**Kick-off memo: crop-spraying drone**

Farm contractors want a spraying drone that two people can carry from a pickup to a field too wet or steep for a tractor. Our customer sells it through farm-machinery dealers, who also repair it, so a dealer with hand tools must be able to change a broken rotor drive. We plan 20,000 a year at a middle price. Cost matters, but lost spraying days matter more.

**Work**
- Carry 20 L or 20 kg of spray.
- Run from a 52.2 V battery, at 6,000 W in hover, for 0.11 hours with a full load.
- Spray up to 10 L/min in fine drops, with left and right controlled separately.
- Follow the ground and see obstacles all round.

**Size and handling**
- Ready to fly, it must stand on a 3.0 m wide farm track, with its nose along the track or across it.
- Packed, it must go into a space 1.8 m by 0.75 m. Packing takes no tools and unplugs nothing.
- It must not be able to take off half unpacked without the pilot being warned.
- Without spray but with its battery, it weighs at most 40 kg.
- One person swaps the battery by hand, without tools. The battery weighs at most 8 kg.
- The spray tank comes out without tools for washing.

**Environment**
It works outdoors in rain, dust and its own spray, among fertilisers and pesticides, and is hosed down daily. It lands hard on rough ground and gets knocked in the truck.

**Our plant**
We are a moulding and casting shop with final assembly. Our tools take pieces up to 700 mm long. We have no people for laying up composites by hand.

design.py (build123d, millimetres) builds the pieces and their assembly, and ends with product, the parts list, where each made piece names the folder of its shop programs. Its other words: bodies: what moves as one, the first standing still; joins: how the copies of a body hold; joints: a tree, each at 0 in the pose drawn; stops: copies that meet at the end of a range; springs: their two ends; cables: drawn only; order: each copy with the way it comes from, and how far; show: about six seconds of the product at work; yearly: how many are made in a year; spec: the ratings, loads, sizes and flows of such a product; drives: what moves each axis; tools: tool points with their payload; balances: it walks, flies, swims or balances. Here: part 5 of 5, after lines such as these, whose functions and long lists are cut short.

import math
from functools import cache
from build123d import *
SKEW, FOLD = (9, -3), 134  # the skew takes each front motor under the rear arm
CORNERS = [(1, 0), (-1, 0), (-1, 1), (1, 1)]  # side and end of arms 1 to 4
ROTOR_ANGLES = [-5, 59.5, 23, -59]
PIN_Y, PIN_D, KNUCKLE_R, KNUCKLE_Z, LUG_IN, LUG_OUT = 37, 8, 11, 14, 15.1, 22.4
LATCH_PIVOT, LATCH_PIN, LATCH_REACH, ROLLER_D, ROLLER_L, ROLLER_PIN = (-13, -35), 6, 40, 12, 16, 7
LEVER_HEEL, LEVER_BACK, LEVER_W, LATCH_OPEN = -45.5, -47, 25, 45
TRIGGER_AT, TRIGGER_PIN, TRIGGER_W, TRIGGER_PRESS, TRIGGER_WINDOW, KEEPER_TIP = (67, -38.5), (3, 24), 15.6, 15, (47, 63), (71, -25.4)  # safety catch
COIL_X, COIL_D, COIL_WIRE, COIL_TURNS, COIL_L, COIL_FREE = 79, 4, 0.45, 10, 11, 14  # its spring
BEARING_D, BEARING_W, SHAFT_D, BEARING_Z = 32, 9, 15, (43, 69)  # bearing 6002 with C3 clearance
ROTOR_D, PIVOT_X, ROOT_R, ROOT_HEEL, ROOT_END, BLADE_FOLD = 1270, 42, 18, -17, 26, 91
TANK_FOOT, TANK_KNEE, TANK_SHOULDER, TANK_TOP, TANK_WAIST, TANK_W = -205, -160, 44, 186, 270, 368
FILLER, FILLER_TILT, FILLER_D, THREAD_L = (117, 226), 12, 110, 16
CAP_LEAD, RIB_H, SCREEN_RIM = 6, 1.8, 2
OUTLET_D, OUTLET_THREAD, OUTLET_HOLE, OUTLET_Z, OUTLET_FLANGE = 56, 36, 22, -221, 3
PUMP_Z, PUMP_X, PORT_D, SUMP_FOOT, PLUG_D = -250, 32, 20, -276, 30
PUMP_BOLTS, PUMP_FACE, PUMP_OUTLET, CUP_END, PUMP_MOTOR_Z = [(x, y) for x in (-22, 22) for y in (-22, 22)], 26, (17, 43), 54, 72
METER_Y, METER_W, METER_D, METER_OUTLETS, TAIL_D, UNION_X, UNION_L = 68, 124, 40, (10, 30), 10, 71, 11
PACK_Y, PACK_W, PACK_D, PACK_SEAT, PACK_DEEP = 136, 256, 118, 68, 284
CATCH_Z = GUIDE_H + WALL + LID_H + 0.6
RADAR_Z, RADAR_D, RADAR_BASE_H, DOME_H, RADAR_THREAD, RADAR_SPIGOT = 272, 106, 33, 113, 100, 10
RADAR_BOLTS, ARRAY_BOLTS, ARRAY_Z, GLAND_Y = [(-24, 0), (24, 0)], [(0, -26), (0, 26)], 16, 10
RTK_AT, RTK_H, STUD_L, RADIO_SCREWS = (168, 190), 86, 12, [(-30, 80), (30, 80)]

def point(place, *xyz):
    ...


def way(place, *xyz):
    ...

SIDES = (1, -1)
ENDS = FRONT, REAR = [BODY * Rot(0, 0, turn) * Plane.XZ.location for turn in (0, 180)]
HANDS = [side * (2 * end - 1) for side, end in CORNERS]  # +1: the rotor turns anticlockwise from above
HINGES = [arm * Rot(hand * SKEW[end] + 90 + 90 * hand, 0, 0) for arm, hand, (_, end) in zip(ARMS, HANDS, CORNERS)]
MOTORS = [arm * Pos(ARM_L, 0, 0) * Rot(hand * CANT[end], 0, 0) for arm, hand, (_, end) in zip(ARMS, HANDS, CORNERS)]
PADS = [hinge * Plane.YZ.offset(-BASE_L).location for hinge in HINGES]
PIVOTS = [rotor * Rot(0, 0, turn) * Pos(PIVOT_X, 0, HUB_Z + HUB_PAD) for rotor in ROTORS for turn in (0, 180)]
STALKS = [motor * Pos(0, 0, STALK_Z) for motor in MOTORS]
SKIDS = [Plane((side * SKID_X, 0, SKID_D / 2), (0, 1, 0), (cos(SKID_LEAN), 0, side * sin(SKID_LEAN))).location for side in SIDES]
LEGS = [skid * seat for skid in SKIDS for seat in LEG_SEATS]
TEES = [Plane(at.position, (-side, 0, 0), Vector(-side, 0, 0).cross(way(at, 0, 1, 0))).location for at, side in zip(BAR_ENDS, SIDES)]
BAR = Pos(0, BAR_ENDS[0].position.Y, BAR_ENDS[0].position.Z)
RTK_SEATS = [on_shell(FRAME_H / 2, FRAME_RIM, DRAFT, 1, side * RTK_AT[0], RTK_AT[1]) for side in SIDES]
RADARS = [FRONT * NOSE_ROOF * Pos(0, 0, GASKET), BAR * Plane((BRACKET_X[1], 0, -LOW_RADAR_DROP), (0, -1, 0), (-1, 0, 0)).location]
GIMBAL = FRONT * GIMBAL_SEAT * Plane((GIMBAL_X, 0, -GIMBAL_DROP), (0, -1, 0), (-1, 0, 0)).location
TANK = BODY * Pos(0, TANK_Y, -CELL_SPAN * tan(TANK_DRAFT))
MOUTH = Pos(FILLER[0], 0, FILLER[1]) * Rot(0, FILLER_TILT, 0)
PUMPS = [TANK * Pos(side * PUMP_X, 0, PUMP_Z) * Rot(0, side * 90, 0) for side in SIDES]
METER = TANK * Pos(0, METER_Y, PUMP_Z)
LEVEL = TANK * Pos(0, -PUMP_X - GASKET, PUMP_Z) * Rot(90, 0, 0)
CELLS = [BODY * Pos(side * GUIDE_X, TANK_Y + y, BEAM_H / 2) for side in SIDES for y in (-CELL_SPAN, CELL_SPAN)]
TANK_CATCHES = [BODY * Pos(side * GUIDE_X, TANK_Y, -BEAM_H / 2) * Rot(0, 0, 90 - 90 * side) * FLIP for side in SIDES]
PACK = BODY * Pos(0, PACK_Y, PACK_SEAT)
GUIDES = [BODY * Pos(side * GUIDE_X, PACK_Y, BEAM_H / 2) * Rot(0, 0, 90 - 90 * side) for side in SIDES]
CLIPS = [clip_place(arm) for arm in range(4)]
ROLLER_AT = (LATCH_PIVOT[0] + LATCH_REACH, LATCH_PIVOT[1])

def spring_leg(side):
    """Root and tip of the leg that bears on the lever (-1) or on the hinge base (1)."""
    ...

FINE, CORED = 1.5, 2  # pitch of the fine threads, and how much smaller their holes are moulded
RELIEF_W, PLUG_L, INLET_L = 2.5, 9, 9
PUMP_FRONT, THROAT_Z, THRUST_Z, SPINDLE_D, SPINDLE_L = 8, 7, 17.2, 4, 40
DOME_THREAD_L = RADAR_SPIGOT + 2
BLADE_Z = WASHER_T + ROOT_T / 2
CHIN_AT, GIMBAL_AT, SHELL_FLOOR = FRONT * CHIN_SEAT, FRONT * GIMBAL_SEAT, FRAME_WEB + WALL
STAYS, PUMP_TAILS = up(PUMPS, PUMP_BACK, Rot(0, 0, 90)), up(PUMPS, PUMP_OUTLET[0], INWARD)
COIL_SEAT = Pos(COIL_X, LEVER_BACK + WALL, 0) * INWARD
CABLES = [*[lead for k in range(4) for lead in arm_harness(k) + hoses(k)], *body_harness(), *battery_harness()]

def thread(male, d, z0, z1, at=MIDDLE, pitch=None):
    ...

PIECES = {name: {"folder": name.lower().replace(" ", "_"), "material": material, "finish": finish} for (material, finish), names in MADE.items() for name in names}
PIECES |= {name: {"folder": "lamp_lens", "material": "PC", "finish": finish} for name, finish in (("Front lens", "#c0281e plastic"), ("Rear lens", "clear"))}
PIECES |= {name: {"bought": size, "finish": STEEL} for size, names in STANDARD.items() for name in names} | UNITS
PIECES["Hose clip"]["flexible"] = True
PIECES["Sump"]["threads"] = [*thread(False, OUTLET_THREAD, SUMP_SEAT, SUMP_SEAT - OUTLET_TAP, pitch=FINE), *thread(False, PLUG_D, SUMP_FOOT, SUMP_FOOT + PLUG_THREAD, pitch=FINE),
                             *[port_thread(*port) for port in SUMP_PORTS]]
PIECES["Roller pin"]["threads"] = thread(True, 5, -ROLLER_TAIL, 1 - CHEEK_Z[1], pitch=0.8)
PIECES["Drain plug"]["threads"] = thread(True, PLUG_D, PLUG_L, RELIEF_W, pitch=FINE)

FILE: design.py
PIECES["Pump casing"]["threads"] = thread(True, PORT_D, -INLET_L, PUMP_FRONT - RELIEF_W, pitch=FINE)
PIECES["Radar base"]["threads"] = thread(True, RADAR_THREAD, RADAR_BASE_H + RADAR_SPIGOT, RADAR_BASE_H + RELIEF_W, pitch=FINE)
PIECES["Radar dome"]["threads"] = thread(False, RADAR_THREAD, RELIEF_W, DOME_THREAD_L, pitch=FINE)


def some(piece, count, k=0):
    """The k-th set of so many copies of a piece."""
    name = piece if piece in PIECES else piece + ", thread lock"
    return [f"{name}-{k * count + n + 1}" for n in range(count)]


def one(piece, k=0):
    return some(piece, 1, k)[0]


def ones(k, *pieces):
    return [one(piece, k) for piece in pieces]


def tube(k):
    return one("Arm tube " + "ABBA"[k], k // 2)


def blades(k):
    return some("Propeller blade " + ("CCW" if HANDS[k] > 0 else "CW"), 2, k // 2)


def hinge(name, on, place, axis=(0, 0, 1), moves=None, **more):
    return {"name": name, "type": "hinge", "on": on, "moves": moves or name, "at": list(place.position), "axis": list(way(place, *axis)), **more}


def stowed(k, toward, turns=0):
    """Rotor k turned and its blades folded, so that both point that way; 0 is outward along the arm."""
    turn = (toward - 90 - ROTOR_ANGLES[k]) * HANDS[k] % 360 + 360 * turns
    return {f"rotor {k + 1}": turn, f"blade {k + 1}a": 90, f"blade {k + 1}b": -90}


STOW = [(120 * hand, 180)[end] for hand, (_, end) in zip(HANDS, CORNERS)]
BODIES, JOINS, JOINTS, STOPS, DRIVES, SPRINGS = {"frame": ["Front frame-1"]}, [], [], [], [], []
for k, (side, end) in enumerate(CORNERS):
    arm, latch, trigger, roller, rotor, atomizer = (f"{name} {k + 1}" for name in ("arm", "latch", "trigger", "roller", "rotor", "atomizer"))
    BODIES[arm] = [tube(k), one(("Front lens", "Rear lens")[end], k % 2),
                   *ones(k, "Arm socket", "Latch strike", "Latch sensor", "Motor mount", "Motor tray", "Controller case", "Controller gasket", "Thermal pad", "Controller board", "Arm lamp", "Motor base", "Motor stator",
                         "Motor socket", "Motor plug", "Preload washer", "Bearing circlip", "Stalk sleeve", "Atomizer stalk", "Valve clip", "Solenoid valve", "Feed cap", "Feed plug", "Atomizer motor"),
                   *[copy for piece in ("Hinge bush", "Tube screw", "Lens screw", "Motor windings", "Bearing outer ring", "Sleeve clamp", "Atomizer motor screw") for copy in some(piece, 2, k)],
                   *[copy for piece in ("Controller board screw", "Feed cap screw", "Hose clamp", "Hose clip") for copy in some(piece, 3, k)],
                   *[copy for piece in ("Mount screw", "Mount sleeve", "Mount washer", "Controller screw") for copy in some(piece, 4, k)]]
    BODIES[latch] = ones(k, "Latch lever", "Roller pin", "Roller nut", "Trigger pin", "Trigger spring", "Sensor magnet")
    BODIES[trigger], BODIES[roller] = [one("Latch trigger", k)], [one("Latch roller", k)]
    BODIES[rotor] = [*ones(k, "Motor bell", "Motor shaft", "Motor rotor", "Inner spacer", "Retainer washer", "Retainer screw", "Fan cover", "Rotor hub", "Clamp plate"),
                     *some("Bearing inner ring", 2, k), *some("Pivot bolt", 2, k), *some("Pivot spring", 2, k), *some("Hub screw", 4, k), *some("Friction washer", 4, k)]
    BODIES[atomizer] = ones(k, "Atomizer motor shaft", "Atomizer disc", "Disc cover", "Disc washer", "Disc nut")
    # A front arm folds first, its blades trailing; the rear arm then swings over it.
    first = {f"trigger {4 - k}": TRIGGER_PRESS, f"latch {4 - k}": LATCH_OPEN, **stowed(3 - k, STOW[3 - k]), f"arm fold {4 - k}": FOLD} if end else {}
    JOINTS += [hinge(latch, "frame", HINGES[k] * Pos(*LATCH_PIVOT), (0, 0, -1), range=[0, LATCH_OPEN], after={trigger: TRIGGER_PRESS}, holds_by=ones(k, "Latch trigger", "Arm socket")),
               hinge(trigger, latch, HINGES[k] * Pos(*TRIGGER_AT), (0, 0, -1), range=[0, TRIGGER_PRESS]),
               hinge(f"arm fold {k + 1}", "frame", HINGES[k] * Pos(0, PIN_Y), moves=arm, range=[0, FOLD], after={trigger: TRIGGER_PRESS, latch: LATCH_OPEN, **first, **stowed(k, STOW[k])}, holds_by=ones(k, "Latch roller", "Latch strike")),
               hinge(roller, latch, HINGES[k] * Pos(*ROLLER_AT)),
               hinge(rotor, arm, MOTORS[k] * Pos(0, 0, BEARING_Z[1]), (0, 0, HANDS[k])),
               hinge(atomizer, arm, STALKS[k])]
    STOPS += [{"joint": f"arm fold {k + 1}", "at": 0, "between": ones(k, "Arm socket", "Hinge base")},
              {"joint": f"arm fold {k + 1}", "at": FOLD, "between": ones(k, "Arm socket", "Hinge base")},
              {"joint": latch, "at": 0, "between": ones(k, "Latch roller", "Arm socket")},
              {"joint": latch, "at": LATCH_OPEN, "between": ones(k, "Latch lever", "Hinge base")},
              *[{"joint": trigger, "at": at, "between": ones(k, "Latch trigger", "Latch lever")} for at in (0, TRIGGER_PRESS)]]
    for n, blade in enumerate(blades(k)):
        BODIES[f"blade {k + 1}{'ab'[n]}"] = [blade]
        JOINTS.append(hinge(f"blade {k + 1}{'ab'[n]}", rotor, PIVOTS[2 * k + n] * Pos(0, 0, BLADE_Z), range=[-BLADE_FOLD, BLADE_FOLD], holds_by=[one("Friction washer", 4 * k + 2 * n), blade]))
    DRIVES += [{"joint": rotor, "by": ones(k, "Motor stator", "Motor rotor"), "rated": 8, "peak": 14, "speed": 3080 * 6, "brake": False},  # speed without the blades
               {"joint": atomizer, "by": ones(k, "Atomizer motor", "Atomizer motor shaft"), "rated": 0.1, "peak": 0.17, "speed": 14000 * 6, "brake": False}]
    base_tip, lever_tip = (list(point(HINGES[k] * Pos(*LATCH_PIVOT), *spring_leg(leg)[1])) for leg in SIDES)
    SPRINGS += [{"copy": one("Latch spring", k), "from": ["frame", base_tip], "to": [latch, lever_tip]},
                {"copy": one("Trigger spring", k), "from": [latch, list(point(HINGES[k] * COIL_SEAT, 0, 0, 0))], "to": [trigger, list(point(HINGES[k] * COIL_SEAT, 0, 0, COIL_L))]}]
    JOINS += [[*ones(k, a, b), how] for a, b, how in (
        ("Latch pin", "Hinge base", "press"), ("Latch strike", "Arm socket", "glue"), ("Arm grommet", "Hinge base", "press"),
        ("Latch sensor", "Arm socket", "glue"), ("Sensor magnet", "Latch lever", "glue"), ("Trigger pin", "Latch lever", "press"), ("Clip liner", "Arm clip", "glue"),
        ("Motor socket", "Motor base", "glue"), ("Motor plug", "Motor socket", "press"), ("Arm power plug", "Arm power socket", "press"),
        ("Motor stator", "Motor base", "glue"), ("Motor rotor", "Motor bell", "glue"), ("Motor shaft", "Motor bell", "press"), ("Arm lamp", "Motor tray", "glue"), ("Valve clip", "Atomizer stalk", "press"),
        ("Solenoid valve", "Valve clip", "press"), ("Feed plug", "Feed cap", "weld"), ("Disc cover", "Atomizer disc", "weld"), ("Stalk sleeve", "Motor tray", "clamp"), ("Stalk sleeve", "Atomizer stalk", "clamp"), ("Thermal pad", "Controller case", "glue"))]
    JOINS += [[tube(k), one("Arm socket", k), "glue"], *[[clip, tube(k), "clamp"] for clip in some("Hose clip", 3, k)], *[[bush, one("Arm socket", k), "press"] for bush in some("Hinge bush", 2, k)],
              *[[band, one("Stalk sleeve", k), "clamp"] for band in some("Sleeve clamp", 2, k)], [one("Hose clamp", 12 + k), one("Hose union", k), "clamp"],
              [one("Leg liner", k), one("Skid", k // 2), "glue"], [one("Pump hose clamp", k), one("Pump hose", k // 2), "clamp"],
              *[[one(piece, k), ("Distribution board-1", "Power board-1")[k // 2], "solder"] for piece in ("Arm power socket", "Main terminal")],
              *[[band, one(tail, k), "clamp"] for band, tail in zip(some("Hose clamp", 3, k), ("Feed cap", "Solenoid valve", "Solenoid valve"))],
              [one("Bearing outer ring", 2 * k + 1), one("Motor base", k), "press"], *[[race, one("Motor shaft", k), "press"] for race in some("Bearing inner ring", 2, k)]]
for k in range(2):
    pump, catch = f"pump {k + 1}", f"battery catch {k + 1}"
    BODIES[pump], BODIES[catch] = ones(k, "Pump motor shaft", "Drive magnet", "Impeller magnet", "Pump impeller"), [one("Battery catch", k)]
    JOINTS += [hinge(pump, "frame", PUMPS[k] * Pos(0, 0, PUMP_MOTOR_Z)), hinge(catch, "frame", GUIDES[k] * Pos(0, 0, CATCH_Z), holds_by=ones(k, "Catch washer", "Battery catch"))]
    DRIVES.append({"joint": pump, "by": ones(k, "Pump motor", "Pump motor shaft"), "rated": 0.12, "peak": 0.2, "speed": 9000 * 6, "brake": False})
    JOINS += [[*ones(k, a, b), "press"] for a, b in (("Impeller magnet", "Pump impeller"), ("Guide insert", "Battery guide"))]  # the knurled insert is set hot
    JOINS.append([*ones(k, "Drive magnet", "Pump motor shaft"), "glue"])
    JOINS += [[one("Pump hose", k), tail, "clamp"] for tail in (one("Pump casing", k), "Flow meter-1")]
    BODIES[f"tank catch {k + 1}"] = [one("Tank catch", k)]
    JOINTS.append(hinge(f"tank catch {k + 1}", "frame", TANK_CATCHES[k], holds_by=[one("Catch washer", 2 + k), one("Tank catch", k)]))
BODIES["radar"], BODIES["camera"], BODIES["tank cap"] = ["Radar scanner-1"], ["Gimbal motor shaft-1", "Camera-1"], ["Tank cap-1", "Cap vent-1", "Vent nut-1"]
BODIES["battery"] = [*ones(0, "Battery case", "Battery cells", "Battery protection module", "Battery plug", "Battery gasket", "Battery lid", "Battery handle", "Power button", "Button nut"),
                     *some("Lid screw", 8), *some("Handle screw", 2), *some("Handle seal", 2)]
JOINTS += [hinge("camera tilt", "frame", GIMBAL * Pos(0, 0, 10), (0, 0, -1), "camera", range=[0, 90]),
           hinge("radar scan", "frame", RADARS[0] * Pos(0, 0, ARRAY_Z + 22), moves="radar"),
           hinge("tank cap", "frame", TANK * MOUTH, range=[0, 900], pitch=CAP_LEAD, comes_out=True, holds_by=["Filler screen-1", "Tank cap-1"]) | {"type": "screw"},
           # A hand only lifts the battery: it lies on its guides, and the two catches keep it there
           hinge("battery", "frame", PACK, range=[0, PACK_DEEP + 40], comes_out=True, holds_by="hand", after={"battery catch 1": 180, "battery catch 2": 180}) | {"type": "slide"}]
STOPS.append({"joint": "battery", "at": 0, "between": ["Battery case-1", "Battery guide-1"]})
DRIVES.append({"joint": "camera tilt", "by": ["Gimbal motor-1", "Gimbal motor shaft-1"], "rated": 0.03, "peak": 0.06, "speed": 90, "brake": False})
DRIVES.append({"joint": "radar scan", "by": ["Radar motor-1", "Radar scanner-1"], "rated": 0.015, "peak": 0.03, "speed": 900 * 6, "brake": False})
JOINS += [["Tank-1", buffer, "rests"] for buffer in some("Tank pad", 4)] + [[tie, "Skid-1", "tie"] for tie in some("Cable tie", 2)]
JOINS += [[*ones(0, a, b), how] for a, b, how in (("Camera", "Gimbal motor shaft", "glue"), ("Nose gasket", "Nose shell", "glue"), ("Tail gasket", "Power box", "glue"),
                                                  ("Chin gasket", "Sensor housing", "glue"), ("Battery gasket", "Battery case", "glue"), ("Tank outlet", "Tank", "weld"),
                                                  ("Stack header", "Spray board", "solder"), ("Stack socket", "Distribution board", "solder"),
                                                  ("Vent mesh", "Front cover", "glue"), ("Compass", "Radar array", "glue"), ("Battery cells", "Battery case", "glue"), ("Battery protection module", "Battery cells", "glue"))]
JOINS += [[grommet, shell, "glue"] for shell, grommets in (("Nose shell-1", some("Nose grommet", 2) + some("Camera grommet", 2)), ("Power box-1", [*some("Tail grommet", 2), "Radar grommet-1"])) for grommet in grommets]

UP, DOWN, OUT = (0, 0, 1), (0, 0, -1), (1, 0, 0)


def put(what, place=None, side=UP, travel=60):
    step = {"put": [what] if isinstance(what, str) else what}
    return step if place is None else step | {"from": list(way(place, *side)), "travel": travel}


def aside(name, steps, *how):
    """Builds a group on the bench, then puts it in."""
    return [{"group": name, "steps": steps}, put("@" + name, *how)]


def motor_steps(k):
    at = MOTORS[k]
    bell = [put(one("Motor bell", k)), put(one("Motor shaft", k), at), put(one("Motor rotor", k), at, DOWN)]
    return [put(one("Motor base", k)), put(ones(2 * k + 1, "Bearing outer ring", "Bearing inner ring"), at, DOWN), put(one("Inner spacer", k), at, DOWN),
            put(ones(2 * k, "Bearing outer ring", "Bearing inner ring"), at, DOWN), put(one("Preload washer", k), at, DOWN), put(one("Bearing circlip", k), at, DOWN),
            put(one("Motor socket", k), at), put([one("Motor stator", k), *some("Motor windings", 2, k)], at), *aside(f"bell {k + 1}", bell, at),
            put(one("Retainer washer", k), at, DOWN), put(one("Retainer screw", k), at, DOWN), put(one("Motor plug", k), at, DOWN)]


def tray_steps(k):
    at = MOTORS[k]
    head = [put(one("Feed cap", k)), put(one("Feed plug", k), at, OUT), put(ones(k, "Atomizer motor", "Atomizer motor shaft"), at), put(some("Atomizer motor screw", 2, k), at, DOWN)]
    stalk = [put(one("Atomizer stalk", k)), put(one("Valve clip", k), at, UP, 200), put(one("Solenoid valve", k), at, UP, 230), *aside(f"head {k + 1}", head, at, DOWN, 80),
             put(some("Feed cap screw", 3, k), at, DOWN), *[put(clamp, at, side, 12) for clamp, side in zip(some("Hose clamp", 3, k), (UP, DOWN, UP))]]
    controller = [put(one("Controller case", k)), put(one("Thermal pad", k), at), put(one("Controller board", k), at), put(some("Controller board screw", 3, k), at), put(one("Controller gasket", k), at)]
    return [put(one("Motor tray", k)), put(one("Arm lamp", k), at, DOWN), put(one(("Front lens", "Rear lens")[k // 2], k % 2), at, DOWN), put(some("Lens screw", 2, k), at),
            *aside(f"controller {k + 1}", controller, at, DOWN), put(some("Controller screw", 4, k), at, DOWN),
            *aside(f"sleeve {k + 1}", [put(one("Stalk sleeve", k)), put(one("Sleeve clamp", 2 * k), at), put(one("Sleeve clamp", 2 * k + 1), at, DOWN)], at, DOWN), *aside(f"stalk {k + 1}", stalk, at, DOWN)]


def arm_steps(k):
    at, root = MOTORS[k], HINGES[k]
    arm = [put(one("Arm socket", k)), put(one("Latch strike", k), root), put(tube(k), root, OUT, 80), put(one("Latch sensor", k)) | {"path": [list(way(root, 0, 24, 0)), list(way(root, -60, 0, 0))]},
           *[put(one(piece, 2 * k + n), root, side) for piece in ("Hinge bush", "Tube screw") for n, side in enumerate((UP, DOWN))],
           put(some("Hose clip", 3, k), root, (0, 1, 0)), *aside(f"tray {k + 1}", tray_steps(k), at, DOWN), put(one("Motor mount", k), at),
           *aside(f"motor {k + 1}", motor_steps(k), at), *[put(some(piece, 4, k), at, DOWN, 80) for piece in ("Mount sleeve", "Mount washer", "Mount screw")],
           *aside(f"disc {k + 1}", [put(one("Atomizer disc", k)), put(one("Disc cover", k), at)], at, DOWN), put(one("Disc washer", k), at, DOWN), put(one("Disc nut", k), at, DOWN)]
    lever = [put(one("Latch lever", k)), put(one("Latch roller", k), root, (0, 1, 0)), put(one("Roller pin", k), root), put(one("Roller nut", k), root, DOWN),
             *[put(one(piece, k), root, (0, 1, 0)) for piece in ("Sensor magnet", "Trigger spring", "Latch trigger")], put(one("Trigger pin", k), root), put(one("Latch spring", k), root, (0, 1, 0))]
    return [*aside(f"arm {k + 1}", arm, root, OUT), put(one("Hinge pin", k), root, UP, 75), put(one("Hinge nut", k), root, DOWN, 25),
            {"group": f"latch {k + 1}", "steps": lever}, put(f"@latch {k + 1}") | {"path": [list(way(root, 4, 0, 0)), list(way(root, 0, -30, 0))]}, put(one("Latch pin", k), root, (0, 0, -HANDS[k]), 50)]


def rotor_steps(k):
    """The head is stacked upside down on the bench, on its two pivots, which hold washers, springs and blades in line."""
    at, washers = MOTORS[k], some("Friction washer", 4, k)
    head = [put(one("Clamp plate", k)), put(some("Pivot bolt", 2, k), at), *[put(what, at, DOWN) for what in (some("Pivot spring", 2, k), washers[1::2], blades(k), washers[0::2], one("Rotor hub", k))]]
    return [put(one("Fan cover", k), at), *aside(f"rotor head {k + 1}", head, at), put(some("Hub screw", 4, k), at)]


def radar_steps(k):
    at = RADARS[k]
    radar = [put(one("Radar base", k)), put(one("Radar gland", k), at, DOWN), put((["Radar motor-1", "Radar scanner-1"], "Radar array-1")[k], at), put(some("Array screw", 2, k), at, UP, 130),
             *[put("Compass-1", at, (0, 1, 0))] * k, put(one("Dome O-ring", k), at, UP, 130), put(one("Radar dome", k), at, UP, 130)]
    return [*aside(f"radar {k + 1}", radar, at, UP, 30), put(some("Radar screw", 2, k), at, DOWN, (180, 25)[k])]


def frame_steps():
    rear = [put("Rear frame-1"), put(some("RTK antenna", 2), REAR * RTK_SEATS[0]), put(some("Antenna nut", 2), REAR * RTK_SEATS[0], DOWN, STUD_L)]
    steps = [put("Front frame-1"), put(["Left beam-1", "Right beam-1"], FRONT, DOWN), *aside("rear frame", rear, REAR), *[put(some("Beam screw", 4, end), ENDS[end], UP, 100) for end in (0, 1)]]
    for k in range(4):
        steps += [*aside(f"hinge {k + 1}", [put(one("Hinge base", k)), put(one("Arm grommet", k), PADS[k], DOWN)], PADS[k]), put(some("Hinge screw", 4, k), PADS[k]), put(one("Load cell", k), CELLS[k]), put(one("Tank pad", k), CELLS[k]),
                  *aside(f"clip {k + 1}", [put(one("Arm clip", k)), put(one("Clip liner", k), CLIPS[k], OUT)], CLIPS[k], OUT), put(some("Clip screw", 2, k), CLIPS[k], OUT, 14)]
    for k, side in enumerate(SIDES):
        upper, lower = some("Skid tail", 2, k)
        skid = [put(one("Skid", k)), *[put(one("Leg liner", n), LEGS[n], (0, 1, 0), 120) for n in (2 * k, 2 * k + 1)],
                put(lower, SKIDS[k], DOWN), put(some("Skid sleeve", 3, k), SKIDS[k]), put(upper, SKIDS[k]), put(some("Skid screw", 3, k), SKIDS[k]), put(some("Skid nut", 3, k), SKIDS[k], DOWN)]
        steps += aside(f"skid {k + 1}", skid, SKIDS[k], (0, 0, side))
        for n in (2 * k, 2 * k + 1):
            steps += [put(one("Leg clamp", n), LEGS[n], UP, 40), put(some("Leg screw", 2, n), LEGS[n], UP, 45)]
        steps += [put(what, GUIDES[k]) for what in (one("Battery guide", k), some("Guide screw", 2, k), one("Guide insert", k))]
    return steps + [put("Tee cap-1", TEES[0], DOWN, 30), put("Tee half-2", TEES[1], UP, 30), put("Crossbar-1", TEES[0], UP, 30), put("Tee half-1", TEES[0], UP, 30), put("Tee cap-2", TEES[1], DOWN, 30),
                    *[put(some(piece, 3, k), TEES[k], side, 25) for k in (0, 1) for piece, side in (("Tee screw", UP), ("Tee nut", DOWN))],
                    put("Radar bracket-1", BAR, DOWN, 30), put(some("Bar clamp", 2), BAR), put(some("Bracket screw", 4), BAR, DOWN, 25), put(some("Bracket nut", 4), BAR), *radar_steps(1)]


def hub_steps(end):
    """A hub board goes in with its sockets and terminals soldered; the harness is then plugged and bolted to its open face."""
    at, name = ENDS[end], ("Distribution board", "Power board")[end]
    board = [put(one(name)), put(some("Arm power socket", 2, end) + some("Main terminal", 2, end), at), *[put("Stack socket-1", at, DOWN)] * (1 - end)]
    screws = some("Board screw", 8, 1) if end else some("Board screw", 4, 1)
    washers, bolts = (some("Terminal washer", 6)[2:], some("Terminal screw", 2, 1) + some("Bus screw", 2)) if end else (some("Terminal washer", 2), some("Terminal screw", 2))
    return [*aside(name.lower(), board, at, UP, 130), *[put(what, at, UP, 130) for what in (screws, *[some("Bus bar", 2)] * end, some("Cable lug", 2, end), washers, bolts, some("Arm power plug", 2, end))]]


def body_steps():
    chin = [put("Sensor housing-1"), put(some("Stereo camera", 2, 1), CHIN_AT), put(some("Link antenna", 2), CHIN_AT, DOWN), put("Chin gasket-1", CHIN_AT)]
    gimbal = [put("Camera bracket-1"), put(["Gimbal motor-1", "Gimbal motor shaft-1"], GIMBAL), put(some("Gimbal screw", 2), GIMBAL, DOWN), put("Camera-1", GIMBAL)]
    nose = [put("Nose shell-1"), put(["Radio module-1", "Vision processor-1", *some("Nose grommet", 2)], FRONT, UP, 120), put([*some("Radio screw", 2), *some("Vision screw", 2), "Tank socket-1"], FRONT, DOWN),
            put("Socket nut-1", FRONT, UP, 120), put("Radar gasket-1", RADARS[0]), *radar_steps(0), put(some("Camera grommet", 2), CHIN_AT, DOWN), *aside("chin", chin, CHIN_AT, DOWN), *aside("gimbal", gimbal, CHIN_AT, DOWN),
            put(some("Chin screw", 2) + some("Camera bracket screw", 2), CHIN_AT, DOWN), put(some("Chin nut", 4), CHIN_AT, UP, 20)]
    cover = [put("Front cover-1"), put("Vent mesh-1", FRONT, DOWN), put(some("Lamp bezel", 2), FRONT), put(some("Spotlight", 2) + some("Stereo camera", 2), FRONT, DOWN)]
    box = [put("Power box-1"), put(some("Tail grommet", 2), REAR), put(["Radar grommet-1", "Socket gasket-1"], REAR, DOWN), put("Battery socket-1", REAR, DOWN)]
    tail = [*aside("box", box, REAR), put(some("Board post", 4, 1) + some("Board post", 4, 3) + some("Rear cover post", 3) + some("Socket screw", 2), REAR), *hub_steps(1),
            *[put(what, REAR) for what in ("Tail gasket-1", "Rear shell-1", some("Cover screw", 5)[2:])]]
    stack = [put(some("Board post", 4) + some("Hub post", 4) + some("Front cover post", 2), FRONT, UP, 130), *aside("spray board", [put("Spray board-1"), put("Stack header-1", FRONT)], FRONT, UP, 130),
             put(some("Board post", 4, 2), FRONT, UP, 130), *hub_steps(0), *[put(what, FRONT, UP, 130) for what in (some("Board damper", 4), "Flight controller board-1", some("Board screw", 4), "Nose gasket-1")]]
    return [*tail, *aside("nose", nose, FRONT), *stack, *aside("cover", cover, FRONT), put(some("Cover screw", 2), FRONT), put(some("Cable tie", 2)) | {"in_place": "tied"}]


def tank_steps():
    steps = [put("Tank-1"), put("Tank outlet-1", TANK, DOWN),
             put("Sump seal-1", TANK, DOWN), put("Sump-1", TANK, DOWN), put("Sensor seal-1", LEVEL), put("Level sensor-1", LEVEL),
             *aside("plug", [put("Drain plug-1"), put("Plug seal-1", TANK), put("Outlet strainer-1", TANK)], TANK, DOWN, 70)]
    for k, at in enumerate(PUMPS):
        impeller = [put(one("Pump impeller", k)), put(one("Impeller magnet", k), at)]
        cup = [put(one("Pump cup", k)), put(one("Pump spindle", k), at, DOWN), *aside(f"impeller {k + 1}", impeller, at, DOWN), put(one("Thrust washer", k), at, DOWN)]
        drive = [put(one("Pump housing", k)), put(ones(k, "Pump motor", "Pump motor shaft"), at), put(some("Pump motor screw", 2, k), at, DOWN), put(one("Drive magnet", k), at, DOWN)]
        pump = [put(one("Pump casing", k)), put(one("Pump O-ring", k), at), *aside(f"cup {k + 1}", cup, at), *aside(f"pump drive {k + 1}", drive, at), put(some("Pump screw", 2, k), at, UP, 120), put(one("Port nut", k), at, DOWN)]
        hose = [put(one("Pump hose", k)), *[put(clamp, PUMP_TAILS[k], side) for clamp, side in zip(some("Pump hose clamp", 2, k), (DOWN, UP))]]
        steps += [*aside(f"pump {k + 1}", pump, at), *aside(f"pump hose {k + 1}", hose, PUMP_TAILS[k])]
    steps.append(put("Flow meter-1", METER, (0, 1, 0)))
    for k, at in enumerate(PUMPS):
        steps += [*aside(f"stay {k + 1}", [put(one("Meter stay", k)), put(some("Stay grommet", 2, k), at)], at, UP, 120),
                  *[put(what, at, UP, 120) for what in (some("Stay screw", 2, k), some("Hose union", 2, k), some("Hose clamp", 2, 6 + k))]]
    return steps + [put("Filler screen-1", TANK * MOUTH, UP, 80),
                    {"group": "cap", "steps": [put("Tank cap-1"), put("Cap vent-1", TANK * MOUTH), put("Vent nut-1", TANK * MOUTH, DOWN)]},
                    put("@cap", TANK * MOUTH, UP, THREAD_L) | {"lead": CAP_LEAD, "at": list((TANK * MOUTH).position)}]


def battery_steps():
    lid = [put("Battery lid-1"), put(["Battery handle-1", "Power button-1"], PACK), put(some("Handle seal", 2), PACK, DOWN), put([*some("Handle screw", 2), "Button nut-1"], PACK, DOWN)]
    return [put("Battery case-1"), put("Battery cells-1", PACK, UP, 300), put(["Battery protection module-1", "Battery gasket-1"], PACK), put("Battery plug-1", PACK), *aside("lid", lid, PACK), put(some("Lid screw", 8), PACK, DOWN, 20)]


ORDER = [*frame_steps(), *[step for k in range(4) for step in arm_steps(k)], *body_steps(), *aside("tank", tank_steps(), TANK, UP, 420),
         put("Tank plug-1") | {"path": [list(way(FRONT, 0, 0, -12)), list(way(FRONT, 0, 60, 0))]},
         *[put(one("Tank catch", k), TANK_CATCHES[k], OUT, 40) for k in range(2)], *[put(some(piece, 2, 1), TANK, DOWN, 30) for piece in ("Catch washer", "Catch screw")], *[step for k in range(4) for step in rotor_steps(k)],
         *aside("battery", battery_steps(), PACK, UP, PACK_DEEP + 40), *[put(some(piece, 2), PACK) for piece in ("Battery catch", "Catch washer", "Catch screw")]]


def spraying(turns):
    return {f"{name} {k + 1}": 360 * turns * ratio for name, count, ratio in (("rotor", 4, 1), ("atomizer", 4, 2), ("pump", 2, 2)) for k in range(count)}


def every(joint, value):
    return {f"{joint} {k + 1}": value for k in range(4)}


RUN = 4
FOLD_ORDER = (1, 4, 2, 3)  # one side after the other, which keeps its weight between the feet
SHOW = [{"light": True, "seconds": 0.3},
        {"move": spraying(RUN) | {"camera tilt": 90, "radar scan": 720}, "seconds": 3.2, "steady": True},
        {"move": every("trigger", TRIGGER_PRESS), "seconds": 0.2},
        {"move": {joint: to for k in range(4) for joint, to in stowed(k, STOW[k], RUN).items()} | every("latch", LATCH_OPEN) | {"camera tilt": 0}, "seconds": 0.8},
        *[{"move": {f"arm fold {k}": FOLD}, "seconds": 0.5} for k in FOLD_ORDER],
        {"move": stowed(0, 0, RUN) | stowed(1, 0, RUN), "seconds": 0.4}]

product = {
    "name": "Agricultural spraying drone, 20 L quadcopter",
    "yearly": 20000,
    "pieces": PIECES,
    "bodies": BODIES,
    "joins": JOINS,
    "joints": JOINTS,
    "stops": STOPS,
    "springs": SPRINGS,
    "drives": DRIVES,
    "tools": [{"on": "Tank-1", "at": list(point(TANK, 0, 0, OUTLET_Z)), "payload_kg": 20}],
    "balances": True,
    # 52.2 V (58.8 full), 115 A in hover and 240 A at full thrust: cells, protection module, plug and socket, two bus bars to the power board's terminals; from these, bolted mains of 25 mm2 go through the beams to the distribution board.
    # 12 V, behind surge diodes that conduct from 67 V: the flight rail (flight controller and radio, 0.85 A) from a 100 V, 1 A converter on each hub board, joined by diodes. From 75 V, 5 A converters: the sensor rail (upper radar, vision, camera, 2.2 A) on the front one;
    # the wet rail (valves, latch and tank sensors, spray board, spotlights and gimbal motor or lower radar and compass, 2.2 A) on each. Every branch that leaves a board has its own fuse. 5 V and 3.3 V: regulators on each board that needs them.
    # Rotor motors: the bridge on each controller board, by three phase leads and a plug; plus and minus of 8 mm2 and the signal lead plug into the hub board. The controller feeds its arm lamp.
    # Throttle goes by a CAN bus of the rotors alone, and by a pulse wire to each as a standby; all else is on a second CAN bus.
    # Atomizer and pump motors (52 V, 3 A, drivers built in, fused on the hub boards), valves (12 V), flow meter, level sensor and load cells: spray board, by way of the hub boards; the tank's four leads share one plug on the nose.
    # Upper radar with its scan motor, vision processor, camera, gimbal motor, spotlights, radio and RTK antennas: flight controller board, each by its own lead; the lower radar, the compass on its lead and the latch sensors by way of the hub boards.
    # The four stereo cameras plug into the vision processor. A latch sensor in the arm reads the magnet in its lever, and switches on only once that is past centre, so it reports only an arm that is shut and locked.
    # There are no brakes, fans or wired stop: a radio command stops the motors, and the power button opens the transistors in the battery.
    "cables": CABLES,
    "order": ORDER,
    "show": SHOW,
    "spec": {"grams": 33000, "size": [None, None, 780], "volts": 52.2, "watts": 6000, "run_hours": 0.11, "use": "outdoor, wet",
             "loads": [{"on": one("Motor base", k), "newtons": 130, "way": UP} for k in range(4)],  # hover at 53 kg
             # The pressure is that behind the pumps; tank and sump are vented
             "flows": [{"of": "water", "bar": 1.6, "in": list(point(TANK, 0, 0, TANK_FOOT)), "out": list(point(METER, side * (METER_W / 2 + 10), METER_OUTLETS[0], 0)), "bore": 5} for side in SIDES]},
}
